We make painting equipment and sell it through dealers to shops that run paint robots and reciprocators.
They need an automatic air spray gun that opens and shuts on an air signal and lays a flat fan of paint.

1. Output: a 1.8 mm paint opening, 300 to 500 ml of paint a minute, and a fan at least 300 mm wide at 200 mm distance.
2. Air use: at most 500 litres a minute at 3 bar.
3. Paint and air lines run at up to 7 bar. The gun must open fully on a 4 bar signal and shut when the signal is lost.
4. Air must start before the paint and stop after it.
5. Paint quantity is set by hand in at least 60 steps that hold. Fan air and atomising air are set separately and can be locked. The fan can be turned to any angle.
6. It sprays water-based paints and paints with ketone or ester thinners. A worn seal must show itself and never let paint into the air.
7. It sits on the robot's 12.55 mm cross bar. On either side, a round-ended key, 25 x 2.5 mm and parallel to the spray, reaches 3.5 mm into the gun. All metal must be earthed through the bar.
8. Hoses: G1/4 for paint and main air, with 12 mm studs; G1/8 for the signal, with an 8 mm stud. Some customers circulate their paint and need a second G1/4.
9. Size with everything open: within 160 mm long, 50 mm wide and 75 mm high. Mass: at most 800 g without hoses.
10. Operators clean the paint outlet and shut-off on the robot, with the hoses on. Dealers change seals with hand tools.
11. We expect to sell 2,000 a year. Factory cost should stay under 180 euros.

# The design

**What the springs and the signal must do**

The gun has to fail shut, so springs close it and the air signal only opens it. At 7 bar, paint pushes a 4 mm needle back with 0.7 x 12.6 = 9 N. I estimate 20 N of drag from its seals. A 4.2 N/mm spring compressed 11.2 mm gives 47 N, which leaves 18 N on the seat.

The main air needs its own shut-off, with a stronger spring: 9.8 N/mm compressed 13 mm, or 128 N. With both fully open the springs ask 177 + 64 = 241 N. Another 52 N of estimated drag from greased seals makes 293 N to be found from 4 bar.

**One piston for air and paint**

Air could be switched by a valve in the booth, but air stored in the hose would then decide the order. I put both shut-offs on one piston. Its hollow stem carries a conical nose that closes the main air. Only after 1 mm of travel does the piston reach a collar on the needle. On the way back the needle seats first and the air stops last, whatever the hose length.

At 1 mm the air gap is about 3.14 x 6.5 x 0.71 = 14.5 mm², more than the 13.4 mm² of openings at the cap. So most of the air is on before paint moves.

A 34 mm bore less the stem gives 859 mm², or 343 N at 4 bar. A 30 mm bore would give 263 N and stall. The 34 mm bore needs an M40 thread around it for the rear housing, and that sets the 44 mm block.

**Stainless where paint goes, aluminium behind**

One stainless block would be simplest, but the rear half weighs about 160 g in aluminium and three times that in steel. The gun would come to about 1 kg. All aluminium would put water-based paint on aluminium. So the gun is split: a 303 stainless head carries paint, and an anodised 6061 body carries air, piston and mounting. This serves cost as well as mass.

Four M4 screws on a 48 mm circle join them. Air at 7 bar over the gasket's 625 mm² recess pulls with 440 N, or 110 N a screw. A spacer in matching 10 mm pockets centres the halves, and a dowel clocks them.

At 2,000 a year, cast blanks would still need nearly every face machined, so both are turned and milled from 59 mm bar.

**Keeping paint out of the air**

A PTFE lip wipes the needle, pressed on by an O-ring of FFKM, a rubber that bears ketones and esters. It is costly, so it is used only here. A second O-ring, of FEPM, holds the main air. The spacer between them drains to a 2 mm hole underneath. A leak from either side drips or hisses outside.

**Nozzle and needle**

The needle closes on a 60 degree cone, 2.6 mm behind the tip. The contact band is 0.8 mm wide, and a 20 degree point ahead of it meters the paint. At 4 mm lift the point is clear of the 1.8 mm orifice, where 500 ml a minute runs at 3.3 m/s.

The nozzle seals metal to metal in the head on a narrow 90 degree band. At 12 N m the M12 x 1 thread pulls with about 12 / (0.2 x 0.012) = 5 kN. On 17.7 mm² of projected band that is 280 MPa, or about 240 MPa after friction on the cone. The thread ends in a relief, so the cone always lands first.

**Two airs to one cap**

Main air passes the piston's nose, then climbs two slanted drillings to a pair of screw valves on top. Each has four turns of 0.75 mm and a lock nut. One feeds the horns that flatten the spray. The other feeds the ring round the tip. The 4.5 mm drillings give 15.9 mm² each, more than twice what either outlet needs.

A moulded HDPE separator keeps the two airs apart between head and nozzle. It is moulded with 0.6 mm of interference at both fits, so no length decides whether it seals. The brass cap has a spherical boss that sits in the nozzle's cone. It centres itself, divides the airs and turns to any angle once the ring is eased a quarter turn. The ring presses through an acetal slip ring.

**Counting the paint by clicks**

The rear knob limits needle lift. Its M32 x 1 thread gives 4 mm in four turns. Two balls, pressed out by a wire ring, drop into 28 grooves, a click for every 0.036 mm. Once the needle's point is clear of the orifice, after 2.36 mm of lift, more clicks change the paint little. Up to there 18 grooves would give only 2.36 x 18 = 42 clicks, and 28 give 66. The ridges between them are 1 mm wide. A friction ring would hold too, but could not be counted.

With the knob nearly shut, the piston's surplus lands on it at every stroke. At 7 bar that is 601 N of signal, plus 25 N of main air on the stem, less 138 N of spring: about 490 N. The knob's crown is therefore 2.7 mm thick under the spring button.

**The bar, and the walls around it**

The 12.7 mm bar bore passes 11.2 mm below the needle and two M5 set screws clamp the bar from below. Slots of 25.5 x 2.6 mm, 4 mm deep, take the keys on both sides. Walls are thin here: 1.35 mm of wall to the air passage above, 1.4 mm to the inlet thread behind and 1.1 mm to the lower screw holes.

The bar is also the gun's earth. With an acetal spring button, the open needle, its collar and its spring would touch only plastic and rubber. The button is therefore brass, and leads from the spring through knob, housing and body to the bar. Anodising insulates, so the bar bore, the piston spring's seat and the threads of body and housing must be masked from it, which the model doesn't show yet.

**Made, moulded and bought**

Metal pieces, the acetal piston and spacer, and the PTFE packing are turned. The small HDPE and acetal pieces are moulded, with 1 degree of draft on all but the flat slip ring. The FKM gasket is die cut. Springs are coiled, and clip and detent ring are bent from wire. Screws, balls, dowel, pins, E-clips, pipe plug and nine O-rings are bought in catalogue sizes, which suits dealers' stock. There are no cables. Paint and main air enter from below and the signal from above. A second paint port on top is plugged for normal supply, with a filler that takes up the dead space.

**Putting it together, and taking it apart**

Needle seals, spacer and gasket go in first, then the head and its screws. Piston, spring and rear housing follow, then the nozzle with its separator. The needle slides in from behind, before its spring, button and knob. The valves are built aside and screwed in. The cap and ring follow, and the set screws go in last.

For cleaning, the ring comes off by hand and the nozzle with a 10 mm spanner. With the knob off, the needle is drawn out by a groove in its collar. For the piston seals, a 14 mm hexagon key turns the housing out. The packing needs the head off.

**Check against the brief**

1. Paint opening: met, 1.8 mm. Paint rate and fan width: to be tested.
2. Air use: to be tested. I estimate 435 litres a minute after losses in the drillings.
3. Shutting: to be tested. After main air takes 25 N, 103 N remains against an estimated 32 N of greased drag, or 82 N dry. Full opening at 4 bar: to be tested, 343 N against an estimated 293 N. Tightness at 7 bar: to be tested.
4. Air first and last: met as drawn, by 1 mm of travel. Tolerances and seat wear shorten that lead, and by how much has to be worked out.
5. Steps: met in number, with 66 clicks against 60 before the needle's point is clear of the orifice. The steps' hold against the piston's strokes: to be tested. Locked, separate air settings and any fan angle: met, by two valves with lock nuts and a cap that turns right round.
6. Leak drain at the needle's seals: met. At the nozzle's metal seat: missed, as a leak there runs along the thread into the atomising air. Life of the seals in thinners: to be tested.
7. Bar and keys: met, with a 12.7 mm bore for the 12.55 mm bar and slots of 25.5 x 2.6 x 4 mm for keys of 25 x 2.5 x 3.5 mm. Earthing: to be tested. Every metal piece has a metal path to the bar, the open needle's through collar, spring, button, knob, housing and body, but it depends on bare contact at the threads.
8. Hoses and second paint port: met, but with nothing to spare on the G1/4 ports: 14 mm tapped less 2 mm of tap lead leaves 12 mm of full thread, so the drawing must allow no shallower tapping. On the G1/8 port 10 less 1.4 leaves 8.6 mm for the 8 mm stud.
9. Size: met, 144 x 44 x 67 mm against 160 x 50 x 75. Mass: met, about 0.7 kg against 0.8.
10. Cleaning on the robot and hand-tool service: met, with a 10 mm spanner for the nozzle, and a 14 mm key, T20 driver and 13 mm spanner for the seals.
11. Cost: not costed, so the 180 euros aren't shown until the pieces are priced. The aluminium body, bar stock, moulded seals and single FFKM ring serve it.

Weak spots still open: only 18 N holds the needle shut at 7 bar, and if the seat weeps on test it needs a stiffer spring. Needle and nozzle are unhardened and will wear. The knob has 1.2 mm of travel past shut, but after 1 mm of wear the collar rests on the piston and the needle no longer shuts, so they need a harder steel or a set wear limit. The rim O-ring is squeezed only 9% to keep drag low, and needs a leak test. The walls round the bar are thin, and have to be worked out for the set screws' clamping force.

**To do next**

All three hold up the gun's release for production, and the first also any trial with thinners, whose vapour a spark can light.

1. Earthing: measure from the open needle to the bar, as grease on the threads may still insulate.
2. Nozzle seat: add a seal between the nozzle's thread and the atomising air, and a drain from the thread's relief to the outside. Room for both has to be worked out, and the model that follows doesn't have them yet.
3. Steps: test whether the knob's narrow ridges hold a setting against the piston's strokes.

design.py (build123d, millimetres) builds the pieces and their assembly, and ends with product, the parts list, where each made piece names the folder of its shop programs. Its other words: bodies: what moves as one, the first standing still; joins: how the copies of a body hold; joints: a tree, each at 0 in the pose drawn; after: joints that move first; holds_by: the pair that keeps a setting, or hand, or load; stops: copies that meet at the end of a range; followers: pushed along until they touch; springs: their two ends; order: each copy with the way it comes from, and how far; show: about six seconds of the product at work; stands: false if it is held, hung or bolted down; mounted: what a wall, door or bench holds; comes_out: pulls right out; bends: pressed aside as the other moves; part_of: the larger machine; yearly: how many are made in a year; spec: the ratings, loads, sizes and flows of such a product; turn: leaves its place by turning; drives: what moves each axis; tools: tool points with their payload. Part 1 of 2:

FILE: design.py
"""Automatic air spray gun with direct ports, a 1.8 mm nozzle, a conventional two-horn cap and a ratchet knob."""

from math import cos, radians, sin, sqrt, tan

from build123d import *

# Names ending in _X are places along the needle, from the joint of head and body toward the knob.
# Head and body lie along X; every other round piece lies along its own Z.
# An outline lists (diameter, place along the axis), with "C" for a chamfer or "R" for a radius at that corner.


def cone(big, small, included):
    """The length of a cone between two diameters."""
    return (big - small) / 2 / tan(radians(included / 2))


# Threads (diameter, pitch) and shop sizes
G14, G14_DRILL = (13.16, 1.337), 11.8  # ISO 228 G1/4
G18, G18_DRILL = (9.73, 0.907), 8.8  # ISO 228 G1/8
M4, M4_DRILL, M4_CLEAR = (4, 0.7), 3.3, 4.5
M5, M5_DRILL = (5, 0.8), 4.2
FINE = 1  # the pitch of ring, nozzle, housing, knob and valve body
RING_THREAD, NOZZLE_THREAD, HOUSING_THREAD, VALVE_THREAD = 38, 12, 40, 10
KNOB_THREAD = 32
STEM_THREAD, STEM_PITCH, STEM_TAP_DRILL = 6, 0.75, 5.3
RELIEF, RELIEF_UNDER, RELIEF_OVER = 2, 1.5, 0.2
POINT, CARBIDE_POINT = 118, 140
EDGE, LEAD_IN, THREAD_LEAD = 0.3, 0.5, 0.7
LIP_GRIP, SKIRT_WALL, SKIRT_LEAD = 0.6, 0.8, 0.4  # the polyethylene seals' skirts stay 0.3 to 0.9 oversize as moulded

# Travels
AIR_LEAD, NEEDLE_LIFT = 1, 4
STROKE = AIR_LEAD + NEEDLE_LIFT
VALVE_LIFT = 1.5  # each way from half open; fully open, the gun is 67 high
CAP_RELEASE = 90  # degrees of the ring that free the cap
RING_OFF, KNOB_OFF = 10, 6  # until each is off its thread

# The block that head and body share
BLOCK, BEVEL = 44, 3
HALF = BLOCK / 2
BLANK_D = 59
SCREW_CIRCLE, SCREW_LENGTH, SCREW_HEAD_D, SCREW_RIM, SCREW_X = 48, 20, 7.5, 0.3, -13.6
SCREW_SQUARE = SCREW_CIRCLE * cos(radians(45))
SCREW_POINT, SCREW_TAP_DEPTH, SCREW_DRILL_DEPTH = 0.6, 8.4, 9.5  # the lower holes end 1.1 short of the mounting bore
LOBE_OUTER_D, LOBE_INNER_D, LOBE_R, LOBE_DEPTH = 3.95, 2.85, 0.7, 1.5  # ISO 10664 size 20
AIR_Y = 12
AIR_D = 4.5
DOWEL_D, DOWEL_LENGTH, DOWEL_AT, DOWEL_IN_HEAD, DOWEL_HOLE = 3, 10, (10, 12), 5, 6
DOWEL_PRESS, DOWEL_PLAY = 0.02, 0.1
GASKET, GASKET_T, GASKET_PORT_D, GASKET_BORE = (38, 16), 1.5, 8, 12
GASKET_RECESS, GASKET_SEAT = (39.5, 17.5), 1.2  # squeezed 20% and 82% full
GASKET_HOLES = [((0, 0), GASKET_BORE), ((-AIR_Y, 0), GASKET_PORT_D), ((AIR_Y, 0), GASKET_PORT_D)]

# Needle seals: an O-ring, squeezed 20%, presses the PTFE lip on the needle to hold the paint.
# A second O-ring holds the cap air, and the spacer between them drains to a weep hole
NEEDLE_D, NEEDLE_ORING, LIP_ORING = 4, (4, 1.5), (5.5, 1.5)
POCKET_D, PACKING_LENGTH, PACKING_X, PACKING_GRIP, HEEL_D, HEEL_BORE = 10, 3.2, -5.2, 0.09, 9.8, 4.2
LIP_D, LIP_LENGTH, LIP_LAND, PAINT_GLAND_D = 5.6, 2, 1.4, 8
SPACER_D, SPACER_BORE, SPACER_LENGTH, SPACER_PLAY, SPACER_WAIST, SPACER_DRAIN_D, WEEP_D = 9.95, 4.2, 10, 0.2, 8.5, 1.5, 2
SPACER_X = PACKING_X + PACKING_LENGTH
WEEP_X = SPACER_X + SPACER_LENGTH / 2
AIR_GLAND = AIR_GLAND_D, AIR_GLAND_X, AIR_GLAND_DEPTH = 6.6, SPACER_X + SPACER_LENGTH + SPACER_PLAY, 1.8
PACKING_OUTSIDE = [(LIP_D, 0, "C", EDGE), (LIP_D, LIP_LENGTH), (HEEL_D, LIP_LENGTH), (HEEL_D, PACKING_LENGTH)]
PACKING_INSIDE = [(NEEDLE_D - PACKING_GRIP, 0), (NEEDLE_D - PACKING_GRIP, LIP_LAND), (HEEL_BORE, LIP_LENGTH),
                  (HEEL_BORE, PACKING_LENGTH - EDGE), (HEEL_BORE + 2 * EDGE, PACKING_LENGTH)]
SPACER_OUTSIDE = [(SPACER_D, 0, "C", EDGE), (SPACER_D, SPACER_LENGTH, "C", EDGE)]
SPACER_GROOVE = (SPACER_WAIST, (SPACER_LENGTH - WEEP_D) / 2, WEEP_D)

# Head
HEAD_X, HEAD_THREAD_END_X, NECK_D, NECK_X, NECK_BLEND, HEAD_CONE = -35, -28, 36.5, -19.7, 2, 120
COUNTERBORE_D = 8
COUNTERSINK_X = SCREW_X + SCREW_RIM - cone(COUNTERBORE_D, SCREW_HEAD_D, 90)
PAINT_X, PORT_MOUTH = -8.7, 0.4
# The 12 long studs of DIN 3852-2 find full thread behind a bottoming tap, whose lead is 1.5 pitches
PORT_DEPTH, PORT_THREAD_DEPTH, PAINT_D, PAINT_BORE = 16, 14, 5, 6.5
FAN_GALLERY_D, FAN_GALLERY_X, ATOM_GALLERY_D, ATOM_GALLERY_X = 33, -28.5, 20, -24
NOZZLE_CONE, NOZZLE_CONE_X = 90, -15.8  # the nozzle's seat, fine bored and true to its thread
NOZZLE_RELIEF = (NOZZLE_THREAD + RELIEF_OVER, NOZZLE_CONE_X - RELIEF, RELIEF)
FAN_SLANT, FAN_DEPTH, ATOM_SLANT, ATOM_DEPTH = 4, 29.5, 7, 25
NOZZLE_CORE = NOZZLE_THREAD - FINE
HEAD_OUTSIDE = [
    (RING_THREAD, HEAD_X, "C", THREAD_LEAD), (RING_THREAD, HEAD_THREAD_END_X),
    (NECK_D, HEAD_THREAD_END_X + cone(RING_THREAD, NECK_D, 50)), (NECK_D, NECK_X, "R", NECK_BLEND),
    (BLANK_D, NECK_X + cone(BLANK_D, NECK_D, HEAD_CONE)), (BLANK_D, 0)]
HEAD_GALLERIES = [(FAN_GALLERY_D + 2 * LEAD_IN, HEAD_X), (FAN_GALLERY_D, HEAD_X + 2 * LEAD_IN), (FAN_GALLERY_D, FAN_GALLERY_X),
                  (ATOM_GALLERY_D, FAN_GALLERY_X, "C", LEAD_IN), (ATOM_GALLERY_D, ATOM_GALLERY_X)]
HEAD_SEAT = [(NOZZLE_CORE + 2 * THREAD_LEAD, ATOM_GALLERY_X), (NOZZLE_CORE, ATOM_GALLERY_X + THREAD_LEAD), (NOZZLE_CORE, NOZZLE_CONE_X),
             (PAINT_BORE, NOZZLE_CONE_X + cone(NOZZLE_CORE, PAINT_BORE, NOZZLE_CONE))]
HEAD_POCKET = [(PAINT_BORE, PACKING_X), (PAINT_GLAND_D, PACKING_X), (PAINT_GLAND_D, PACKING_X + LIP_LENGTH, "C", EDGE),
               (POCKET_D, PACKING_X + LIP_LENGTH), (POCKET_D, -EDGE), (POCKET_D + 2 * EDGE, 0)]

# Return plugs
PLUG_LENGTH, PLUG_PROUD, PLUG_KEY, PLUG_KEY_DEPTH = 9, 0.2, 6, 5
PLUG_CLOCK, SOCKET_MOUTH = 48, 1.2  # a socket's countersink, times its key
FILLER_D, FILLER_WALL, FILLER_PIN_D, FILLER_PIN, FILLER_CORE_D = 11.4, 1.6, 4.9, 2.7, 2
FILLER_HEIGHT = PORT_DEPTH + PLUG_PROUD - PLUG_LENGTH
DRAFT = 2 * tan(radians(1))  # on the diameter, for each millimetre
FILLER_OUTSIDE = [(FILLER_PIN_D - DRAFT * FILLER_PIN, -FILLER_PIN, "R", LEAD_IN), (FILLER_PIN_D, 0),
                  (FILLER_D - DRAFT * FILLER_HEIGHT, 0, "R", LEAD_IN), (FILLER_D, FILLER_HEIGHT)]
FILLER_INSIDE = [(FILLER_CORE_D - DRAFT * FILLER_PIN, FILLER_WALL - FILLER_PIN, "R", LEAD_IN), (FILLER_CORE_D, FILLER_WALL, "R", LEAD_IN),
                 (FILLER_D - 2 * FILLER_WALL - DRAFT * FILLER_HEIGHT, FILLER_WALL, "R", LEAD_IN), (FILLER_D - 2 * FILLER_WALL, FILLER_HEIGHT)]

# Air cap, from the horns' tips
CAP_X, CAP_D, CAP_FACE, CAP_TIP_ROUND = -60.5, 32.6, 9.7, 0.6
CAP_FLANGE_D, CAP_FLANGE, CAP_BACK = 36, 16, 17.5
CAP_BOSS_D, CAP_BOSS_END_D, CAP_BALL_R, CAP_BALL_AT = 22, 19.2, 14.5, 11.5
CAP_LENGTH = CAP_BALL_AT + sqrt(CAP_BALL_R**2 - CAP_BOSS_END_D**2 / 4)
CAP_BALL_FROM = CAP_BALL_AT + sqrt(CAP_BALL_R**2 - CAP_BOSS_D**2 / 4)
CHAMBER_D, CHAMBER_AT, CHAMBER_END_D, CHAMBER_END = 18.4, 13.2, 12, 11.8
ANNULUS_D, PIP_D, PIP_AT, MOAT_AT, MOAT_BLEND = 4, 5.2, 9.1, 9.9, 0.4  # with the jets, about 435 litres a minute at 3 bar
DISH_D, DISH_KNEE_D, DISH_KNEE, HORN_SLANT = 16.4, 18.2, 6.8, 25
DISH_MOUTH_D = DISH_KNEE_D + 2 * DISH_KNEE * tan(radians(HORN_SLANT))
HORN_TIP, HORN_ROOT, HORN_BLEND, FACE_FLAT, FACE_SLOPE = 5, 6.4, 2.5, 13, 15
HORN_EDGE, FACET_TURN, FACET_LEAN, FACET_LENGTH, FACET_BLEND = 3.1, 12, 6, 7.2, 2.4
HORN_FEED_AT, HORN_FEEDS = 13.4, [(3.2, 8.2), (2.3, 2.4)]  # diameter and where it ends
HORN_JETS, JET_DEPTH = [(1.5, 2.3), (1.2, 5.6)], [2.2, 3.9]  # diameter and place on the horn
CHANNEL_WIDTH, CHANNEL_DEPTH = 3.4, 3  # carries fan air round to the horns
FACE_JET_D, FACE_JETS = 0.5, (3.6, 5.2)
CAP_OUTSIDE = [
    (CAP_D, 0, "R", CAP_TIP_ROUND), (CAP_D, CAP_FLANGE), (CAP_FLANGE_D, CAP_FLANGE), (CAP_FLANGE_D, CAP_BACK),
    (CAP_BOSS_D, CAP_BACK, "R", LEAD_IN), (CAP_BOSS_D, CAP_BALL_FROM)]
CAP_DISH = [(DISH_MOUTH_D, 0), (DISH_KNEE_D, DISH_KNEE), (DISH_D, PIP_AT - EDGE), (DISH_D, PIP_AT)]
CAP_CHAMBER = [(ANNULUS_D, CHAMBER_END - cone(CHAMBER_END_D, ANNULUS_D, CARBIDE_POINT)), (CHAMBER_END_D, CHAMBER_END),
               (CHAMBER_END_D, CHAMBER_END + LEAD_IN), (CHAMBER_D, CHAMBER_AT), (CHAMBER_D, CAP_LENGTH)]
HORN_FLANK = [(HORN_TIP, 0), (HORN_ROOT, CAP_FACE, "R", HORN_BLEND), (FACE_FLAT, CAP_FACE),
              (CAP_FLANGE_D, CAP_FACE + (CAP_FLANGE_D - FACE_FLAT) / 2 * tan(radians(FACE_SLOPE)))]
HORN_FACET = [(HORN_EDGE, 0), (HORN_EDGE + 2 * FACET_LENGTH * tan(radians(FACET_LEAN)), FACET_LENGTH, "R", FACET_BLEND), (FACE_FLAT, FACET_LENGTH)]

# Retaining ring, from its front
RING_X, RING_LENGTH, RING_NOSE_D, RING_NOSE_ROUND, RING_BAND_D, RING_TAIL_D, RING_MOUTH_D = -47, 21, 40, 2, 42.5, 41, 33
RING_BAND_FROM, RING_BAND_TO, RING_BAND_EDGE = 5.8, 16, 0.8
RING_FLUTES, RING_FLUTE_D, RING_FLUTE_DEEP, RING_FLUTE_SLANT, RING_FLUTE_END = 18, 6.35, 0.7, 3, 16.6
RING_FLUTE_AT = (RING_BAND_D + RING_FLUTE_D) / 2 - RING_FLUTE_DEEP
SLIP_T, SLIP_D, SLIP_BORE, RING_BORE, RING_RELIEF = 1, 35.8, 32.9, 36.2, 8
RING_LIP = CAP_X + CAP_FLANGE - SLIP_T - RING_X
CLIP_WIRE, CLIP_ARC, CLIP_GROOVE = 1, 330, (37, 4.2, 1.3)  # a groove is diameter, start and width
CLIP_R, CLIP_AT = (CLIP_GROOVE[0] - CLIP_WIRE) / 2, CLIP_GROOVE[1] + CLIP_GROOVE[2] / 2
RING_OUTSIDE = [
    (RING_NOSE_D, 0, "R", RING_NOSE_ROUND), (RING_NOSE_D, RING_BAND_FROM), (RING_BAND_D, RING_BAND_FROM, "C", RING_BAND_EDGE),
    (RING_BAND_D, RING_BAND_TO), (RING_TAIL_D, RING_BAND_TO + EDGE), (RING_TAIL_D, RING_LENGTH, "C", EDGE)]
RING_INSIDE = [
    (RING_MOUTH_D, 0), (RING_MOUTH_D, RING_LIP), (RING_BORE, RING_LIP), (RING_BORE, RING_RELIEF - EDGE), (RING_THREAD - FINE, RING_RELIEF),
    (RING_THREAD - FINE, RING_LENGTH - THREAD_LEAD), (RING_THREAD - FINE + 2 * THREAD_LEAD, RING_LENGTH)]
RING_GROOVE = (RING_THREAD + RELIEF_OVER, RING_RELIEF, RELIEF)

# Cap seal: one skirt stands in the cap's channel and one slides in the head, so the cap bears on the nozzle alone
SEAL_X = CAP_X + CAP_BACK
SEAL_D, SEAL_WALL, SEAL_SHOULDER, SEAL_LENGTH, SEAL_NOSE = 34.5, 1.2, 6.5, 11, 2.3
SEAL_NOSE_D, SEAL_TAIL_D = 2 * HORN_FEED_AT + CHANNEL_WIDTH + LIP_GRIP, FAN_GALLERY_D + LIP_GRIP
SEAL_THROAT, SEAL_BORE = SEAL_NOSE_D - 2 * SKIRT_WALL, SEAL_TAIL_D - 2 * SKIRT_WALL
SEAL_OUTSIDE = [(SEAL_NOSE_D, -SEAL_NOSE, "C", SKIRT_LEAD), (SEAL_NOSE_D + DRAFT * SEAL_NOSE, 0), (SEAL_D, 0), (SEAL_D - DRAFT * SEAL_SHOULDER, SEAL_SHOULDER),
                (SEAL_TAIL_D + DRAFT * (SEAL_LENGTH - SEAL_SHOULDER), SEAL_SHOULDER + 2 * LEAD_IN), (SEAL_TAIL_D, SEAL_LENGTH, "C", SKIRT_LEAD)]
SEAL_INSIDE = [(SEAL_THROAT + DRAFT * SEAL_NOSE, -SEAL_NOSE), (SEAL_THROAT, 0), (SEAL_THROAT + DRAFT * SEAL_WALL, SEAL_WALL, "R", LEAD_IN),
               (SEAL_BORE - DRAFT * SEAL_LENGTH, SEAL_WALL, "R", LEAD_IN), (SEAL_BORE, SEAL_LENGTH)]

# Nozzle, from its tip
NOZZLE_X, ORIFICE, TIP_D = -51.5, 1.8, 2.7
TIP_LENGTH, NOSE_D, NOSE_END, NOZZLE_HEX, NOZZLE_HEX_D, NOZZLE_HEX_END = 2.1, 8.5, 5.2, 10, 11.4, 11
NOZZLE_FLANGE_D, NOZZLE_RIM, NOZZLE_FLOOR, NOZZLE_BACK = 24.5, 11.5, 14, 16
NOZZLE_HOLES, NOZZLE_HOLE_D, NOZZLE_HOLE_CIRCLE = 6, 2, 15.2
NOZZLE_THREAD_FROM, NOZZLE_THREAD_TO = 26.5, 34.3  # the thread ends in the head's relief
NOZZLE_TAIL_D, NOZZLE_END_D = 10, 8.8  # 12 N m beds the narrow cone between them on the head's seat with 240 MPa
NOZZLE_BOSS_D, NOZZLE_BOSS_END = 18.6, 19  # carries the separator
SEAT_AT, SEAT_CONE = 2.6, 60  # the needle closes on this cone, which is too blunt to wedge it
NOZZLE_BORE_AT = SEAT_AT + cone(PAINT_BORE, ORIFICE, SEAT_CONE)
NOZZLE_LENGTH = NOZZLE_CONE_X - NOZZLE_X + cone(NOZZLE_CORE, NOZZLE_END_D, NOZZLE_CONE)
CUP_APEX = CAP_X + CAP_BALL_AT + CAP_BALL_R * sqrt(2) - NOZZLE_X  # the 90 degree cone that takes the cap's boss
NOZZLE_OUTSIDE = [
    (TIP_D, 0), (TIP_D, TIP_LENGTH), (NOSE_D, NOSE_END), (NOZZLE_HEX_D, NOSE_END, "C", LEAD_IN), (NOZZLE_HEX_D, NOZZLE_RIM),
    (NOZZLE_FLANGE_D, NOZZLE_RIM), (NOZZLE_FLANGE_D, NOZZLE_BACK, "C", EDGE), (NOZZLE_BOSS_D, NOZZLE_BACK),
    (NOZZLE_BOSS_D, NOZZLE_BOSS_END, "C", SKIRT_LEAD), (NOZZLE_THREAD, NOZZLE_BOSS_END),
    (NOZZLE_THREAD, NOZZLE_THREAD_TO), (NOZZLE_TAIL_D, NOZZLE_THREAD_TO + cone(NOZZLE_THREAD, NOZZLE_TAIL_D, 120)),
    (NOZZLE_TAIL_D, NOZZLE_LENGTH - cone(NOZZLE_TAIL_D, NOZZLE_END_D, NOZZLE_CONE)), (NOZZLE_END_D, NOZZLE_LENGTH)]
NOZZLE_WAIST = (NOZZLE_THREAD - RELIEF_UNDER, NOZZLE_BOSS_END, NOZZLE_THREAD_FROM - NOZZLE_BOSS_END)
NOZZLE_INSIDE = [(ORIFICE, 0), (ORIFICE, SEAT_AT), (PAINT_BORE, NOZZLE_BORE_AT), (PAINT_BORE, NOZZLE_LENGTH)]

# Separator: it grips the nozzle's boss and its skirt slides in the head's inner gallery, clear of the floor
SEPARATOR_X, SEPARATOR_GAP, SEPARATOR_SKIRT = NOZZLE_X + NOZZLE_BACK, 1.8, 4.5
SEPARATOR_LENGTH, SEPARATOR_HUB = ATOM_GALLERY_X - SEPARATOR_GAP - SEPARATOR_X, NOZZLE_BOSS_END - NOZZLE_BACK
SEPARATOR_BORE, SEPARATOR_LIP_D = NOZZLE_BOSS_D - LIP_GRIP, ATOM_GALLERY_D + LIP_GRIP
SEPARATOR_D, SEPARATOR_LIP_BORE = SEPARATOR_LIP_D + DRAFT * SEPARATOR_LENGTH, SEPARATOR_LIP_D - 2 * SKIRT_WALL
SEPARATOR_OUTSIDE = [(SEPARATOR_D, 0), (SEPARATOR_LIP_D, SEPARATOR_LENGTH, "C", SKIRT_LEAD)]
SEPARATOR_INSIDE = [(SEPARATOR_BORE, 0), (SEPARATOR_BORE + DRAFT * SEPARATOR_HUB, SEPARATOR_HUB),
                    (SEPARATOR_LIP_BORE - DRAFT * SEPARATOR_SKIRT, SEPARATOR_LENGTH - SEPARATOR_SKIRT), (SEPARATOR_LIP_BORE, SEPARATOR_LENGTH)]

# Body
BODY_LENGTH, BARREL_D, BODY_CONE = 40, 43.8, 40
ROD_D, ROD_X, ROD_DROP = 12.7, 15.7, 11.2
KEY_SLOT_LENGTH, KEY_SLOT_WIDTH, KEY_SLOT_DEPTH, SET_SCREW_Y = 25.5, 2.6, 4, 16
SET_SCREW_LENGTH, SET_SCREW_KEY, SET_SCREW_KEY_DEPTH = 4, 2.5, 2
VALVE_X, PILOT_X = 18.5, 32.5
PILOT_DEPTH, PILOT_THREAD_DEPTH, PILOT_LINK_D, PILOT_LINK_Z = 13, 10, 2.5, 10.4  # for an 8 long stud
INLET_X, INLET_D = 30, 7
VALVE_THREAD_DEPTH, VALVE_WELL_DEPTH, VALVE_SEAT_D, VALVE_SEAT_DEPTH = 9.6, 14.5, 4.2, 24.5
VALVE_MOUTH_D, VALVE_MOUTH = 10.3, 1.6  # for the O-ring under the hexagon
VALVE_WELL_D = VALVE_THREAD - FINE
VALVE_SEAT = VALVE_WELL_DEPTH + cone(VALVE_WELL_D, VALVE_SEAT_D, POINT)
RISER_Y, RISER_SLANT, RISER_DEPTH = 13.9, 26, 25  # drilled through the valves' mouths
SPIGOT_X, CYLINDER_D, CYLINDER_X, STEM_BORE = 51, 34, 40, 8
AIR_SEAT_X, AIR_SEAT_D, AIR_THROAT_D, AIR_THROAT_X, NEEDLE_WAY = 26, 7.7, 7, 16, 4.5
AIR_GALLERY, STEM_GROOVE = (10.4, AIR_SEAT_X, 8), (10.6, 36.7, 2)
BODY_OUTSIDE = [(BLANK_D, 0), (BLANK_D, BODY_LENGTH - cone(BLANK_D, BARREL_D, BODY_CONE)), (BARREL_D, BODY_LENGTH),
                (HOUSING_THREAD, BODY_LENGTH), (HOUSING_THREAD, SPIGOT_X, "C", THREAD_LEAD)]
BODY_POCKET = [(POCKET_D + 2 * EDGE, 0), (POCKET_D + 2 * EDGE, GASKET_SEAT), (POCKET_D, GASKET_SEAT + EDGE), (POCKET_D, AIR_GLAND_X),
               (AIR_GLAND_D, AIR_GLAND_X, "C", EDGE), (AIR_GLAND_D, AIR_GLAND_X + AIR_GLAND_DEPTH)]
BODY_CYLINDER = [
    (NEEDLE_WAY, AIR_THROAT_X - cone(AIR_THROAT_D, NEEDLE_WAY, CARBIDE_POINT)), (AIR_THROAT_D, AIR_THROAT_X),
    (AIR_THROAT_D, AIR_SEAT_X - cone(AIR_SEAT_D, AIR_THROAT_D, 90)), (AIR_SEAT_D, AIR_SEAT_X), (STEM_BORE, AIR_SEAT_X),
    (STEM_BORE, CYLINDER_X, "C", EDGE), (CYLINDER_D, CYLINDER_X), (CYLINDER_D, SPIGOT_X - 2 * LEAD_IN), (CYLINDER_D + 2 * LEAD_IN, SPIGOT_X)]
BODY_RELIEF = (HOUSING_THREAD - RELIEF_UNDER, BODY_LENGTH, RELIEF)

# Piston, from the front of its disc
PISTON_X, PISTON_D, PISTON_T, PISTON_STEM_D, PISTON_NOSE_D, PISTON_BORE = 40.5, 33.85, 6, 7.9, 6, 4.2
PISTON_BOSS_D, PISTON_BOSS_END, PISTON_RECESS_D, PISTON_RECESS = 18.5, 9, 10.5, 5
PISTON_NOSE = AIR_SEAT_X - PISTON_X - cone(AIR_SEAT_D, PISTON_NOSE_D, 90)
RIM_GROOVE, NEEDLE_GROOVE, PLIER_GROOVE = (30.35, 1.7, 2.65), (6.65, 1.5, 2), (12, 6, 1.6)
RIM_ORING, STEM_ORING = (30, 2), (8, 1.5)  # squeezed 9% and 10%, as sliding air seals are, to keep the drag low
PISTON_OUTSIDE = [
    (PISTON_NOSE_D, PISTON_NOSE), (PISTON_STEM_D, PISTON_NOSE + cone(PISTON_STEM_D, PISTON_NOSE_D, 90)), (PISTON_STEM_D, 0, "R", LEAD_IN),
    (PISTON_D, 0, "C", EDGE), (PISTON_D, PISTON_T, "C", EDGE), (PISTON_BOSS_D, PISTON_T), (PISTON_BOSS_D, PISTON_BOSS_END, "C", LEAD_IN)]
PISTON_INSIDE = [(PISTON_BORE, PISTON_NOSE), (PISTON_BORE, PISTON_RECESS - EDGE), (PISTON_BORE + 2 * EDGE, PISTON_RECESS), (PISTON_RECESS_D, PISTON_RECESS),
                 (PISTON_RECESS_D, PISTON_BOSS_END - EDGE), (PISTON_RECESS_D + 2 * EDGE, PISTON_BOSS_END)]

# Needle, from where it seats, and its collar.
# A band 0.8 wide matches the seat; the point ahead of it meters the paint and clears the orifice
NEEDLE_X, COLLAR_X = NOZZLE_X + SEAT_AT, PISTON_X + PISTON_RECESS + AIR_LEAD
NEEDLE_POINT, NEEDLE_TIP_D, NEEDLE_ROOT_D, NEEDLE_NECK_D, NEEDLE_NECK_END = 20, 0.9, 1.7, 2.6, 3
NEEDLE_ROOT = -cone(ORIFICE, NEEDLE_ROOT_D, SEAT_CONE)
TANG_D, TANG_LENGTH, TANG_PRESS, TANG_MOUTH_D = 3, 5, 0.025, 3.5
NEEDLE_SHOULDER = COLLAR_X - NEEDLE_X
NEEDLE_OUTSIDE = [
    (NEEDLE_TIP_D, NEEDLE_ROOT - cone(NEEDLE_ROOT_D, NEEDLE_TIP_D, NEEDLE_POINT)), (NEEDLE_ROOT_D, NEEDLE_ROOT),
    (NEEDLE_NECK_D, cone(NEEDLE_NECK_D, ORIFICE, SEAT_CONE)), (NEEDLE_NECK_D, NEEDLE_NECK_END),
    (NEEDLE_D, NEEDLE_NECK_END + cone(NEEDLE_D, NEEDLE_NECK_D, 40)), (NEEDLE_D, NEEDLE_SHOULDER),
    (TANG_D + TANG_PRESS, NEEDLE_SHOULDER), (TANG_D + TANG_PRESS, NEEDLE_SHOULDER + TANG_LENGTH, "C", EDGE)]
COLLAR_D, COLLAR_T, COLLAR_TAIL_D, COLLAR_LENGTH, COLLAR_HOLE = 9.2, 5, 6, 28.8, 6.5
PULL_GROOVE = (4.8, COLLAR_LENGTH - 3, 1.6)  # with the knob off it stands behind the housing's web, to draw the needle by
COLLAR_OUTSIDE = [(COLLAR_D, 0, "C", EDGE), (COLLAR_D, COLLAR_T), (COLLAR_TAIL_D, COLLAR_T), (COLLAR_TAIL_D, COLLAR_LENGTH, "C", LEAD_IN)]

# Rear housing, from its mouth
BARREL_LENGTH, BARREL_ROUND, SHOULDER_CONE = 14.5, 3, 150
HOUSING_NECK = BARREL_LENGTH + cone(BARREL_D, KNOB_THREAD, SHOULDER_CONE)
HOUSING_THREAD_DEPTH, HOUSING_THREAD_END, SLEEVE_D, SLEEVE_BORE, HOUSING_LENGTH = 9.3, 27.5, 28.6, 21.8, 36.1
PISTON_STOP = PISTON_X + PISTON_T + STROKE - BODY_LENGTH
SPRING_ROOM_D, SPRING_SEAT_D, SPRING_SEAT_FROM, SPRING_SEAT, WEB_T, WEB_BORE = 28, 24.6, 24.7, 29, 2.5, 14.5
WEB_HEX = 14.1  # for an ISO 2936 key of 14: 8 N m, with PTFE grease on the thread
VENT_D, VENT_AT = 1.5, 12.8  # underneath
BALL_D, BALL_HOLE, BALL_AT, DETENT_WIRE, DETENT_ARC = 3, 3.1, 33.5, 1, 310
HOOK_R, HOOK_LENGTH, HOOK_TURN = 1.5, 1, 6  # the hook keeps the ring's gap away from the balls
STAKE_D, STAKE_DEPTH, PUNCH_MARK, PUNCH_BORE = 2.6, 0.35, (3.9, SLEEVE_D / 2 - 0.2, 1), 3.5  # keeps the balls in when the knob is off
BALL_POCKET = [(BALL_HOLE, WEB_BORE / 2), (BALL_HOLE, KNOB_THREAD / 2)]
STAKED_POCKET = [BALL_POCKET[0], (BALL_HOLE, SLEEVE_D / 2 - STAKE_DEPTH), (STAKE_D, SLEEVE_D / 2 - 0.02), (STAKE_D, KNOB_THREAD / 2)]
DETENT_X = BODY_LENGTH + BALL_AT
DETENT_GROOVE = (24.4, BALL_AT - 0.65, 1.3)
HOUSING_OUTSIDE = [
    (BARREL_D, 0, "C", EDGE), (BARREL_D, BARREL_LENGTH, "R", BARREL_ROUND), (KNOB_THREAD, HOUSING_NECK),
    (KNOB_THREAD, HOUSING_THREAD_END, "C", THREAD_LEAD), (SLEEVE_D, HOUSING_THREAD_END), (SLEEVE_D, HOUSING_LENGTH, "C", EDGE)]
HOUSING_INSIDE = [
    (HOUSING_THREAD - FINE + 2 * THREAD_LEAD, 0), (HOUSING_THREAD - FINE, THREAD_LEAD), (HOUSING_THREAD - FINE, PISTON_STOP),
    (SPRING_ROOM_D, PISTON_STOP, "C", EDGE), (SPRING_ROOM_D, SPRING_SEAT_FROM),
    (SPRING_SEAT_D, SPRING_SEAT_FROM + cone(SPRING_ROOM_D, SPRING_SEAT_D, 120)), (SPRING_SEAT_D, SPRING_SEAT), (WEB_BORE, SPRING_SEAT)]
HOUSING_SLEEVE = [(WEB_BORE, SPRING_SEAT + WEB_T), (SLEEVE_BORE, SPRING_SEAT + WEB_T), (SLEEVE_BORE, HOUSING_LENGTH - LEAD_IN), (SLEEVE_BORE + 2 * LEAD_IN, HOUSING_LENGTH)]
HOUSING_GROOVE = (HOUSING_THREAD + RELIEF_OVER, HOUSING_THREAD_DEPTH, RELIEF)
HOUSING_RELIEF = (KNOB_THREAD - RELIEF_UNDER, HOUSING_NECK, RELIEF)

# Fluid knob, from its mouth; it stands at full needle lift, and shut the gun is 140 long.
# Past shut it has 1.2 left before it meets the housing, for tolerances and the seat's wear.
KNOB_X, KNOB_LENGTH, KNOB_CORE_D, KNOB_LIP, KNOB_ROUND = 63, 20.5, 34.6, 4.5, 0.8
KNOB_D, KNOB_GRIP_END_D, KNOB_GRIP_END = 36.4, 35.4, 15.2
KNOB_FLUTES, KNOB_FLUTE_D, KNOB_FLUTE_ROOT_D = 14, 8, 34.7
KNOB_RELIEF, KNOB_BORE, KNOB_FLOOR, BUTTON_SEAT_D, BUTTON_SEAT = 7.7, 29, 18.3, 12.3, 17.8
KNOB_PAD_D, KNOB_PAD, KNOB_BLEND = 19, 16.8, 0.75  # the pad takes the needle's blow at each stroke and enters the housing's sleeve
CLICKS, CLICK_D, CLICK_DEPTH, CLICK_END = 28, 3.2, 0.4, 17.5
CLICK_AT, BALL_R = (KNOB_BORE - CLICK_D) / 2 + CLICK_DEPTH, (KNOB_BORE - BALL_D) / 2 + CLICK_DEPTH
DETENT_R = BALL_R - (BALL_D + DETENT_WIRE) / 2
KNOB_OUTSIDE = [(KNOB_CORE_D, 0, "C", EDGE), (KNOB_CORE_D, KNOB_LIP), (KNOB_D, KNOB_LIP + cone(KNOB_D, KNOB_CORE_D, 90)), (KNOB_GRIP_END_D, KNOB_GRIP_END),
                (KNOB_CORE_D, KNOB_GRIP_END + cone(KNOB_GRIP_END_D, KNOB_CORE_D, 90)), (KNOB_CORE_D, KNOB_LENGTH, "R", KNOB_ROUND)]
KNOB_INSIDE = [(KNOB_THREAD - FINE + 2 * THREAD_LEAD, 0), (KNOB_THREAD - FINE, THREAD_LEAD), (KNOB_THREAD - FINE, KNOB_RELIEF + RELIEF),
               (KNOB_BORE, KNOB_RELIEF + RELIEF, "C", EDGE), (KNOB_BORE, KNOB_FLOOR, "R", KNOB_BLEND), (KNOB_PAD_D, KNOB_FLOOR, "R", KNOB_BLEND),
               (KNOB_PAD_D, KNOB_PAD), (BUTTON_SEAT_D, KNOB_PAD, "C", LEAD_IN), (BUTTON_SEAT_D, BUTTON_SEAT)]
KNOB_GROOVE = (KNOB_THREAD + RELIEF_OVER, KNOB_RELIEF, RELIEF)

# Spring button, a cup, from its rim, and the springs (wire, outside, active coils, free length, fitted length)
BUTTON_FACE_X = COLLAR_X + COLLAR_LENGTH + NEEDLE_LIFT
BUTTON_D, BUTTON_CUP_D, BUTTON_CUP = 12.1, 9.6, 2
BUTTON_X = BUTTON_FACE_X - BUTTON_CUP
BUTTON_LENGTH = KNOB_X + BUTTON_SEAT - BUTTON_X
BUTTON_OUTSIDE = [(BUTTON_D, 0), (BUTTON_D, BUTTON_LENGTH, "R", EDGE)]
BUTTON_INSIDE = [(BUTTON_CUP_D, 0), (BUTTON_CUP_D, BUTTON_CUP, "R", EDGE)]
PISTON_SPRING_X, NEEDLE_SPRING_X = PISTON_X + PISTON_T, COLLAR_X + COLLAR_T
PISTON_SPRING = (2.5, 24, 3.5, 35.5, BODY_LENGTH + SPRING_SEAT - PISTON_SPRING_X)  # 9.8 N/mm: 128 N shut, 177 N open
NEEDLE_SPRING = (1.3, 9.2, 12, 39, BUTTON_FACE_X - NEEDLE_SPRING_X)  # 4.2 N/mm: 47 N shut, 64 N open

# Air valves, from the top of the body
VALVE_HEX, VALVE_HEX_D, VALVE_HEX_FACE_D, VALVE_HEX_HEIGHT, NUT_T = 13, 14.8, 12.8, 5.7, 3
HEX_EDGE = cone(VALVE_HEX_D, VALVE_HEX_FACE_D, 140)
VALVE_SPIGOT, VALVE_RELIEF, VALVE_ORING = 8, (8.7, -VALVE_MOUTH, VALVE_MOUTH), (8.5, 1)
GLAND_GROOVE, GLAND_ORING, STEM_TAP_END = (6.6, -6.9, 1.3), (5, 1), -4.2
SHANK_D, SHANK_TOP, VALVE_TIP_D, VALVE_CONE = 5, -1, 2, 60
ECLIP_GROOVE_D, ECLIP_D, ECLIP_T, ECLIP_MOUTH = 3.2, 7, 0.6, 2.7  # DIN 6799
ECLIP_AT = -VALVE_SPIGOT - VALVE_LIFT - ECLIP_T
ECLIP_GROOVE = (ECLIP_GROOVE_D, ECLIP_AT, 0.7)
GLAND_LEAD_D, GLAND_LEAD_CONE, GLAND_LEAD_AT = 4.4, 40, ECLIP_AT + ECLIP_GROOVE[2]  # leads the packing out of the clip's groove as the stem goes in
GLAND_LEAD = [(GLAND_LEAD_D, GLAND_LEAD_AT), (SHANK_D, GLAND_LEAD_AT + cone(SHANK_D, GLAND_LEAD_D, GLAND_LEAD_CONE))]
THUMB_AT, THUMB_HEIGHT, THUMB_FOOT_D, THUMB_D, THUMB_EDGE = 12.8, 8.7, 10.4, 11.8, 0.6
THUMB_FLUTES, THUMB_FLUTE_D, THUMB_FLUTE_ROOT_D = 6, 4.8, 10
PEG_D, PEG_PLAY, PEG_LENGTH, PEG_HOLE = 4, 0.04, 5, 5.5
PIN_D, PIN_BORE, PIN_AT = 1.5, 0.9, 2.2
PIN_LENGTH, PIN_PAST = 8, 3.3
VALVES, VALVE_Y = (0, 1), (-AIR_Y, AIR_Y)
NUT_AT, NUT_CLOCK, THUMB_CLOCK = (7.3, 9.3), (5, -7), (48, 44)  # fan valve, atomising valve
VALVE_OUTSIDE = [(VALVE_THREAD, -VALVE_SPIGOT, "C", THREAD_LEAD), (VALVE_THREAD, 0), (VALVE_HEX_FACE_D, 0), (VALVE_HEX_D, HEX_EDGE),
                 (VALVE_HEX_D, VALVE_HEX_HEIGHT - HEX_EDGE), (VALVE_HEX_FACE_D, VALVE_HEX_HEIGHT)]
NUT_OUTSIDE = [(VALVE_HEX_FACE_D, 0), (VALVE_HEX_D, HEX_EDGE), (VALVE_HEX_D, NUT_T - HEX_EDGE), (VALVE_HEX_FACE_D, NUT_T)]
STEM_OUTSIDE = [
    (VALVE_TIP_D, VALVE_LIFT - VALVE_SEAT - cone(VALVE_SEAT_D, VALVE_TIP_D, VALVE_CONE)),
    (SHANK_D, VALVE_LIFT - VALVE_SEAT + cone(SHANK_D, VALVE_SEAT_D, VALVE_CONE)), (SHANK_D, SHANK_TOP - LEAD_IN), (STEM_THREAD, SHANK_TOP),
    (STEM_THREAD, THUMB_AT, "C", LEAD_IN), (PEG_D - PEG_PLAY, THUMB_AT), (PEG_D - PEG_PLAY, THUMB_AT + PEG_LENGTH, "C", EDGE)]
THUMB_OUTSIDE = [(THUMB_FOOT_D, 0, "C", EDGE), (THUMB_D, THUMB_HEIGHT, "C", THUMB_EDGE)]

ALONG_X = Plane((0, 0, 0), x_dir=(0, 1, 0), z_dir=(0, 0, -1))
ON_FACE = (Align.CENTER, Align.CENTER, Align.MIN)


def section(outline, plane=Plane.XZ, from_d=0):
    """The half section between an outline and its axis, or another diameter."""
    with BuildSketch(plane) as half:
        Polygon((from_d / 2, outline[0][1]), *[(d / 2, at) for d, at, *_ in outline], (from_d / 2, outline[-1][1]), align=None)
        for d, at, *corner in outline:
            if corner:
                kind, size = corner
                (fillet if kind == "R" else chamfer)(half.vertices().sort_by_distance((d / 2, at))[0], size)
    return half.sketch


def groove_section(groove, from_d=0, plane=Plane.XZ):
    """The half section of a groove that is cut from another diameter."""
    d, start, width = groove
    with BuildSketch(plane) as half:
        with Locations(((d + from_d) / 4, start + width / 2)):
            Rectangle(abs(d - from_d) / 2, width)
    return half.sketch


def block_section():
    with BuildSketch(Plane.YZ) as square:
        Rectangle(BLOCK, BLOCK)
        chamfer(square.vertices(), BEVEL)
    return square.sketch


def top(x, y=0):
    return Plane((x, y, HALF), z_dir=(0, 0, 1))


def underside(x, y=0):
    return Plane((x, y, -HALF), z_dir=(0, 0, -1))


def entry(at, along):
    """The face that a drill enters on its way along a direction."""
    return Plane(at, z_dir=-Vector(along))


def drilling(at, along, d, depth):
    """The half section of a drilled hole with its point."""
    across = Plane(at, z_dir=along).x_dir
    return section([(d, -d), (d, depth), (EDGE, depth + cone(d, EDGE, POINT))], Plane(at, x_dir=across, z_dir=across.cross(Vector(along))))


# Slanted drillings: mouth, direction, diameter, depth
HEAD_DRILLINGS = [((0, y, 0), (-cos(radians(slant)), -sin(radians(slant)), 0), AIR_D, depth)
                  for y, slant, depth in ((-AIR_Y, FAN_SLANT, FAN_DEPTH), (AIR_Y, ATOM_SLANT, ATOM_DEPTH))]
RISERS = [((VALVE_X, side * RISER_Y, HALF), (0, -side * sin(radians(RISER_SLANT)), -cos(radians(RISER_SLANT))), AIR_D, RISER_DEPTH) for side in (-1, 1)]
FACETS = [Plane((horn * DISH_MOUTH_D / 2, 0, 0), x_dir=(-horn * sin(radians(FACET_TURN)), side * cos(radians(FACET_TURN)), 0),
                z_dir=(side * cos(radians(FACET_TURN)), horn * sin(radians(FACET_TURN)), 0)) for horn in (1, -1) for side in (1, -1)]
JETS = [((side * (DISH_MOUTH_D / 2 - at * tan(radians(HORN_SLANT))), 0, at), (side * cos(radians(HORN_SLANT)), 0, sin(radians(HORN_SLANT))), d, depth)
        for side in (-1, 1) for (d, at), depth in zip(HORN_JETS, JET_DEPTH)]


def make_body():
    with BuildPart() as body:
        revolve(section(BODY_OUTSIDE, ALONG_X), Axis.X)
        extrude(block_section(), SPIGOT_X, mode=Mode.INTERSECT)
        revolve(groove_section(BODY_RELIEF, HOUSING_THREAD, ALONG_X), Axis.X, mode=Mode.SUBTRACT)
        # Spacer pocket, cylinder, air seat and the needle's way
        for bore in (BODY_POCKET, BODY_CYLINDER):
            revolve(section(bore, ALONG_X), Axis.X, mode=Mode.SUBTRACT)
        for groove in (AIR_GALLERY, STEM_GROOVE):
            revolve(groove_section(groove, plane=ALONG_X), Axis.X, mode=Mode.SUBTRACT)
        # Joint face
        with BuildSketch(Plane.YZ):
            SlotOverall(*GASKET_RECESS)
        extrude(amount=GASKET_SEAT, mode=Mode.SUBTRACT)
        with Locations(Plane((0, 0, 0), x_dir=(0, 1, 0), z_dir=(-1, 0, 0))):
            Hole(NEEDLE_WAY / 2, AIR_THROAT_X)
            with GridLocations(SCREW_SQUARE, SCREW_SQUARE, 2, 2):
                Hole(M4[0] / 2, SCREW_TAP_DEPTH)
                Hole(M4_DRILL / 2, SCREW_DRILL_DEPTH)
            with GridLocations(2 * AIR_Y, 0, 2, 1):
                Hole(AIR_D / 2, VALVE_X)
        with Locations(entry((0, *DOWEL_AT), (1, 0, 0))):
            Hole((DOWEL_D + DOWEL_PLAY) / 2, DOWEL_HOLE)
        # Valve wells, their seats, and the risers that feed them
        with Locations(top(VALVE_X, -AIR_Y), top(VALVE_X, AIR_Y)):
            CounterSinkHole(VALVE_MOUTH_D / 2, (VALVE_MOUTH_D + PORT_MOUTH) / 2, VALVE_MOUTH, 90)
            Hole(VALVE_THREAD / 2, VALVE_THREAD_DEPTH)
            Hole(VALVE_WELL_D / 2, VALVE_WELL_DEPTH)
            Hole(VALVE_SEAT_D / 2, VALVE_SEAT_DEPTH)
            with Locations((0, 0, -VALVE_SEAT)):
                Cone(VALVE_SEAT_D / 2, VALVE_WELL_D / 2, VALVE_SEAT - VALVE_WELL_DEPTH, align=ON_FACE, mode=Mode.SUBTRACT)
        for at, along, d, depth in RISERS:
            revolve(drilling(at, along, d, depth), Axis(at, along), mode=Mode.SUBTRACT)
        # Pilot port G1/8 and its link to the cylinder
        with Locations(top(PILOT_X)):
            CounterSinkHole(G18[0] / 2, (G18[0] + PORT_MOUTH) / 2, PILOT_THREAD_DEPTH, 90)
            Hole(G18_DRILL / 2, PILOT_DEPTH)
        with Locations(entry((CYLINDER_X, 0, PILOT_LINK_Z), (-1, 0, 0))):
            Hole(PILOT_LINK_D / 2, CYLINDER_X - PILOT_X)
        # Cap air inlet G1/4 and the weep hole
        with Locations(underside(INLET_X)):
            CounterSinkHole(G14[0] / 2, (G14[0] + PORT_MOUTH) / 2, PORT_THREAD_DEPTH, 90)
            Hole(G14_DRILL / 2, PORT_DEPTH)
            Hole(INLET_D / 2, HALF)
        with Locations(underside(WEEP_X)):
            Hole(WEEP_D / 2, HALF)
        # Mounting bore, key slots and set screws
        with BuildSketch(Plane.XZ):
            with Locations((ROD_X, -ROD_DROP)):
                Circle(ROD_D / 2)
        extrude(amount=HALF, both=True, mode=Mode.SUBTRACT)
        with BuildSketch(Plane.XZ.offset(HALF), Plane.XZ.offset(-HALF)):
            with Locations((ROD_X, -ROD_DROP)):
                SlotOverall(KEY_SLOT_LENGTH, KEY_SLOT_WIDTH)
        extrude(amount=KEY_SLOT_DEPTH, both=True, mode=Mode.SUBTRACT)
        with Locations(underside(ROD_X, -SET_SCREW_Y), underside(ROD_X, SET_SCREW_Y)):
            Hole(M5[0] / 2, HALF - ROD_DROP)
    return body.part


def make_head():
    with BuildPart() as head:
        revolve(section(HEAD_OUTSIDE, ALONG_X), Axis.X)
        extrude(block_section(), HEAD_X, mode=Mode.INTERSECT)
        # Air galleries, nozzle thread and seat, paint bore, packing pocket
        for bore in (HEAD_GALLERIES + HEAD_SEAT, HEAD_POCKET):
            revolve(section(bore, ALONG_X), Axis.X, mode=Mode.SUBTRACT)
        revolve(groove_section(NOZZLE_RELIEF, plane=ALONG_X), Axis.X, mode=Mode.SUBTRACT)
        with Locations(entry((HEAD_X, 0, 0), (1, 0, 0))):
            Hole(NOZZLE_THREAD / 2, NOZZLE_RELIEF[1] - HEAD_X)
            Hole(PAINT_BORE / 2, -HEAD_X)
        # Paint inlet and return, G1/4
        with Locations(top(PAINT_X), underside(PAINT_X)):
            CounterSinkHole(G14[0] / 2, (G14[0] + PORT_MOUTH) / 2, PORT_THREAD_DEPTH, 90)
            Hole(G14_DRILL / 2, PORT_DEPTH)
            Hole(PAINT_D / 2, HALF)
        # Sunk seats of the four screws
        with Locations(entry((COUNTERSINK_X, 0, 0), (1, 0, 0))):
            with GridLocations(SCREW_SQUARE, SCREW_SQUARE, 2, 2):
                CounterSinkHole(M4_CLEAR / 2, COUNTERBORE_D / 2, -COUNTERSINK_X, 90)
        chamfer(head.edges(Select.LAST).filter_by(GeomType.BSPLINE), EDGE)
        with Locations(entry((0, *DOWEL_AT), (-1, 0, 0))):
            Hole((DOWEL_D - DOWEL_PRESS) / 2, DOWEL_HOLE)
        for at, along, d, depth in HEAD_DRILLINGS:
            revolve(drilling(at, along, d, depth), Axis(at, along), mode=Mode.SUBTRACT)
    return head.part


def make_nozzle():
    with BuildPart() as nozzle:
        revolve(section(NOZZLE_OUTSIDE))
        revolve(groove_section(NOZZLE_WAIST, NOZZLE_THREAD), mode=Mode.SUBTRACT)
        revolve(section(NOZZLE_INSIDE), mode=Mode.SUBTRACT)
        with BuildSketch(Plane.XZ):
            Polygon((NOZZLE_HEX_D / 2, NOZZLE_RIM), (CUP_APEX - NOZZLE_RIM, NOZZLE_RIM),
                    (CUP_APEX - NOZZLE_FLOOR, NOZZLE_FLOOR), (NOZZLE_HEX_D / 2, NOZZLE_FLOOR), align=None)
        revolve(mode=Mode.SUBTRACT)
        with BuildSketch():
            Circle(NOZZLE_HEX_D)
            RegularPolygon(NOZZLE_HEX / 2, 6, major_radius=False, mode=Mode.SUBTRACT)
        extrude(amount=NOZZLE_HEX_END, mode=Mode.SUBTRACT)
        with Locations((0, 0, NOZZLE_BOSS_END)), PolarLocations(NOZZLE_HOLE_CIRCLE / 2, NOZZLE_HOLES):
            Hole(NOZZLE_HOLE_D / 2, NOZZLE_BOSS_END - NOZZLE_RIM)
    return nozzle.part

def make_air_cap():
    with BuildPart() as cap:
        revolve(section(CAP_OUTSIDE))
        # Spherical boss
        with BuildSketch(Plane.XZ):
            with Locations((0, CAP_BALL_AT)):
                Circle(CAP_BALL_R)
            with Locations((0, CAP_BALL_FROM)):
                Rectangle(CAP_BALL_R, CAP_LENGTH - CAP_BALL_FROM, align=Align.MIN, mode=Mode.INTERSECT)
        revolve()
        revolve(section(CAP_CHAMBER), mode=Mode.SUBTRACT)
        Hole(ANNULUS_D / 2, CAP_LENGTH)
        # The dish between the horns, and the moat round the centre pip
        revolve(section(CAP_DISH), mode=Mode.SUBTRACT)
        with BuildSketch(Plane.XZ) as moat:
            with Locations((PIP_D / 2, 0)):
                Rectangle((DISH_D - PIP_D) / 2, MOAT_AT, align=Align.MIN)
            fillet(moat.vertices().group_by(Axis.Y)[-1], MOAT_BLEND)
        revolve(mode=Mode.SUBTRACT)
        # Flanks of the horns and the roof-shaped face
        for side in (Plane.YZ, Plane.YZ.rotated((0, 0, 180))):
            extrude(section(HORN_FLANK, side, 2 * CAP_D), CAP_D, both=True, mode=Mode.SUBTRACT)
        # Each horn thins toward its jets
        for facet in FACETS:
            extrude(section(HORN_FACET, facet, CAP_D), FACET_LENGTH, both=True, mode=Mode.SUBTRACT)
        # Fan air channel, horn feeds, horn jets and face jets
        channel = (2 * HORN_FEED_AT + CHANNEL_WIDTH, CAP_BACK - CHANNEL_DEPTH, CHANNEL_DEPTH)
        revolve(groove_section(channel, 2 * HORN_FEED_AT - CHANNEL_WIDTH), mode=Mode.SUBTRACT)
        with Locations((0, 0, CAP_BACK)), PolarLocations(HORN_FEED_AT, 2):
            for d, end in HORN_FEEDS:
                Hole(d / 2, CAP_BACK - end)
        for at, along, d, depth in JETS:
            with Locations(entry(at, along)):
                Hole(d / 2, depth)
        for radius in FACE_JETS:
            with PolarLocations(radius, 2):
                Hole(FACE_JET_D / 2, CHAMBER_AT)
    return cap.part


def make_retaining_ring():
    with BuildPart() as ring:
        revolve(section(RING_OUTSIDE))
        revolve(section(RING_INSIDE), mode=Mode.SUBTRACT)
        with Locations((0, 0, RING_LENGTH)):
            Hole(RING_THREAD / 2, RING_LENGTH - RING_RELIEF)
        for groove in (CLIP_GROOVE, RING_GROOVE):
            revolve(groove_section(groove), mode=Mode.SUBTRACT)
        with Locations((0, 0, RING_FLUTE_END)), PolarLocations(RING_FLUTE_AT, RING_FLUTES, 180 / RING_FLUTES):
            Cylinder(RING_FLUTE_D / 2, RING_FLUTE_END, rotation=(0, 180 - RING_FLUTE_SLANT, 0), align=ON_FACE, mode=Mode.SUBTRACT)
    return ring.part


def make_slip_ring():
    with BuildPart() as ring:
        Cylinder(SLIP_D / 2, SLIP_T, align=ON_FACE)
        Hole(SLIP_BORE / 2)
    return ring.part


def make_cap_seal():
    with BuildPart() as seal:
        revolve(section(SEAL_OUTSIDE))
        revolve(section(SEAL_INSIDE), mode=Mode.SUBTRACT)
    return seal.part


def make_cap_clip():
    with BuildPart() as clip:
        with BuildSketch(Plane.XZ):
            with Locations((CLIP_R, 0)):
                Circle(CLIP_WIRE / 2)
        revolve(revolution_arc=CLIP_ARC)
    return clip.part


def make_detent_ring():
    with BuildPart() as ring:
        with BuildLine():
            leg = Line((DETENT_R + HOOK_R + HOOK_LENGTH, -HOOK_R), (DETENT_R + HOOK_R, -HOOK_R))
            JernArc(leg @ 1, leg % 1, HOOK_R, -90)
            CenterArc((0, 0), DETENT_R, 0, DETENT_ARC)
        with BuildSketch(Plane(leg @ 0, z_dir=leg % 0)):
            Circle(DETENT_WIRE / 2)
        sweep()
    return ring.part


def make_separator():
    with BuildPart() as separator:
        revolve(section(SEPARATOR_OUTSIDE))
        revolve(section(SEPARATOR_INSIDE), mode=Mode.SUBTRACT)
    return separator.part


def make_needle_packing():
    with BuildPart() as packing:
        revolve(section(PACKING_OUTSIDE))
        revolve(section(PACKING_INSIDE), mode=Mode.SUBTRACT)
    return packing.part


def make_spacer():
    with BuildPart() as spacer:
        revolve(section(SPACER_OUTSIDE))
        revolve(groove_section(SPACER_GROOVE, POCKET_D), mode=Mode.SUBTRACT)
        Hole(SPACER_BORE / 2)
        with Locations(entry((0, 0, SPACER_LENGTH / 2), (0, 1, 0))):
            Hole(SPACER_DRAIN_D / 2)
    return spacer.part


def make_gasket():
    with BuildPart() as gasket:
        with BuildSketch():
            SlotOverall(*GASKET)
            for at, d in GASKET_HOLES:
                with Locations(at):
                    Circle(d / 2, mode=Mode.SUBTRACT)
        extrude(amount=GASKET_T)
    return gasket.part


def make_inner_plug():
    with BuildPart() as plug:
        revolve(section(FILLER_OUTSIDE))
        revolve(section(FILLER_INSIDE), mode=Mode.SUBTRACT)
    return plug.part


def make_needle():
    with BuildPart() as needle:
        revolve(section(NEEDLE_OUTSIDE))
    return needle.part


def make_collar():
    with BuildPart() as collar:
        revolve(section(COLLAR_OUTSIDE))
        revolve(groove_section(PULL_GROOVE, COLLAR_D), mode=Mode.SUBTRACT)
        with Locations(entry((0, 0, 0), (0, 0, 1))):
            CounterSinkHole(TANG_D / 2, TANG_MOUTH_D / 2, COLLAR_HOLE, 90)
    return collar.part


def make_piston():
    with BuildPart() as piston:
        revolve(section(PISTON_OUTSIDE))
        revolve(section(PISTON_INSIDE), mode=Mode.SUBTRACT)
        revolve(groove_section(RIM_GROOVE, CYLINDER_D), mode=Mode.SUBTRACT)
        for groove in (NEEDLE_GROOVE, PLIER_GROOVE):
            revolve(groove_section(groove), mode=Mode.SUBTRACT)
    return piston.part


def coil_spring(wire, outside, coils, free, fitted):
    with BuildPart() as spring:
        Cylinder(outside / 2, fitted, align=ON_FACE)
        Hole(outside / 2 - wire)
    return spring.part


def make_piston_spring():
    return coil_spring(*PISTON_SPRING)


def make_needle_spring():
    return coil_spring(*NEEDLE_SPRING)


def make_spring_button():
    with BuildPart() as button:
        revolve(section(BUTTON_OUTSIDE))
        revolve(section(BUTTON_INSIDE), mode=Mode.SUBTRACT)
    return button.part


def make_rear_housing(staked=True):
    with BuildPart() as housing:
        revolve(section(HOUSING_OUTSIDE))
        revolve(groove_section(HOUSING_RELIEF, KNOB_THREAD), mode=Mode.SUBTRACT)
        for bore in (HOUSING_INSIDE, HOUSING_SLEEVE):
            revolve(section(bore), mode=Mode.SUBTRACT)
        Hole(WEB_BORE / 2)
        with BuildSketch(Plane.XY.offset(SPRING_SEAT)):
            RegularPolygon(WEB_HEX / 2, 6, major_radius=False)
        extrude(amount=WEB_T, mode=Mode.SUBTRACT)
        Hole(HOUSING_THREAD / 2, HOUSING_THREAD_DEPTH)
        for groove in (HOUSING_GROOVE, DETENT_GROOVE):
            revolve(groove_section(groove), mode=Mode.SUBTRACT)
        # Ball pockets, whose mouths a ring punch closes over the balls
        for side in (-1, 1):
            across, pocket = Axis((0, 0, BALL_AT), (side, 0, 0)), Plane((0, 0, BALL_AT), x_dir=(0, 1, 0), z_dir=(0, 0, -side))
            revolve(section(STAKED_POCKET if staked else BALL_POCKET, pocket), across, mode=Mode.SUBTRACT)
            if staked:
                revolve(groove_section(PUNCH_MARK, PUNCH_BORE, pocket), across, mode=Mode.SUBTRACT)
        # The hole for the detent ring's hook, and the vent of the spring room
        with Locations(entry((0, -SLEEVE_D / 2, BALL_AT), (0, 1, 0))):
            Hole(BALL_HOLE / 2, SLEEVE_D / 4)
        with Locations(entry((0, -BARREL_D / 2, VENT_AT), (0, 1, 0))):
            Hole(VENT_D / 2, BARREL_D / 2)
    return housing.part


def make_fluid_knob():
    with BuildPart() as knob:
        revolve(section(KNOB_OUTSIDE))
        revolve(section(KNOB_INSIDE), mode=Mode.SUBTRACT)
        Hole(KNOB_THREAD / 2, KNOB_RELIEF)
        revolve(groove_section(KNOB_GROOVE), mode=Mode.SUBTRACT)
        with PolarLocations((KNOB_FLUTE_ROOT_D + KNOB_FLUTE_D) / 2, KNOB_FLUTES):
            Hole(KNOB_FLUTE_D / 2)
        with PolarLocations(CLICK_AT, CLICKS):
            Hole(CLICK_D / 2, CLICK_END)
    return knob.part
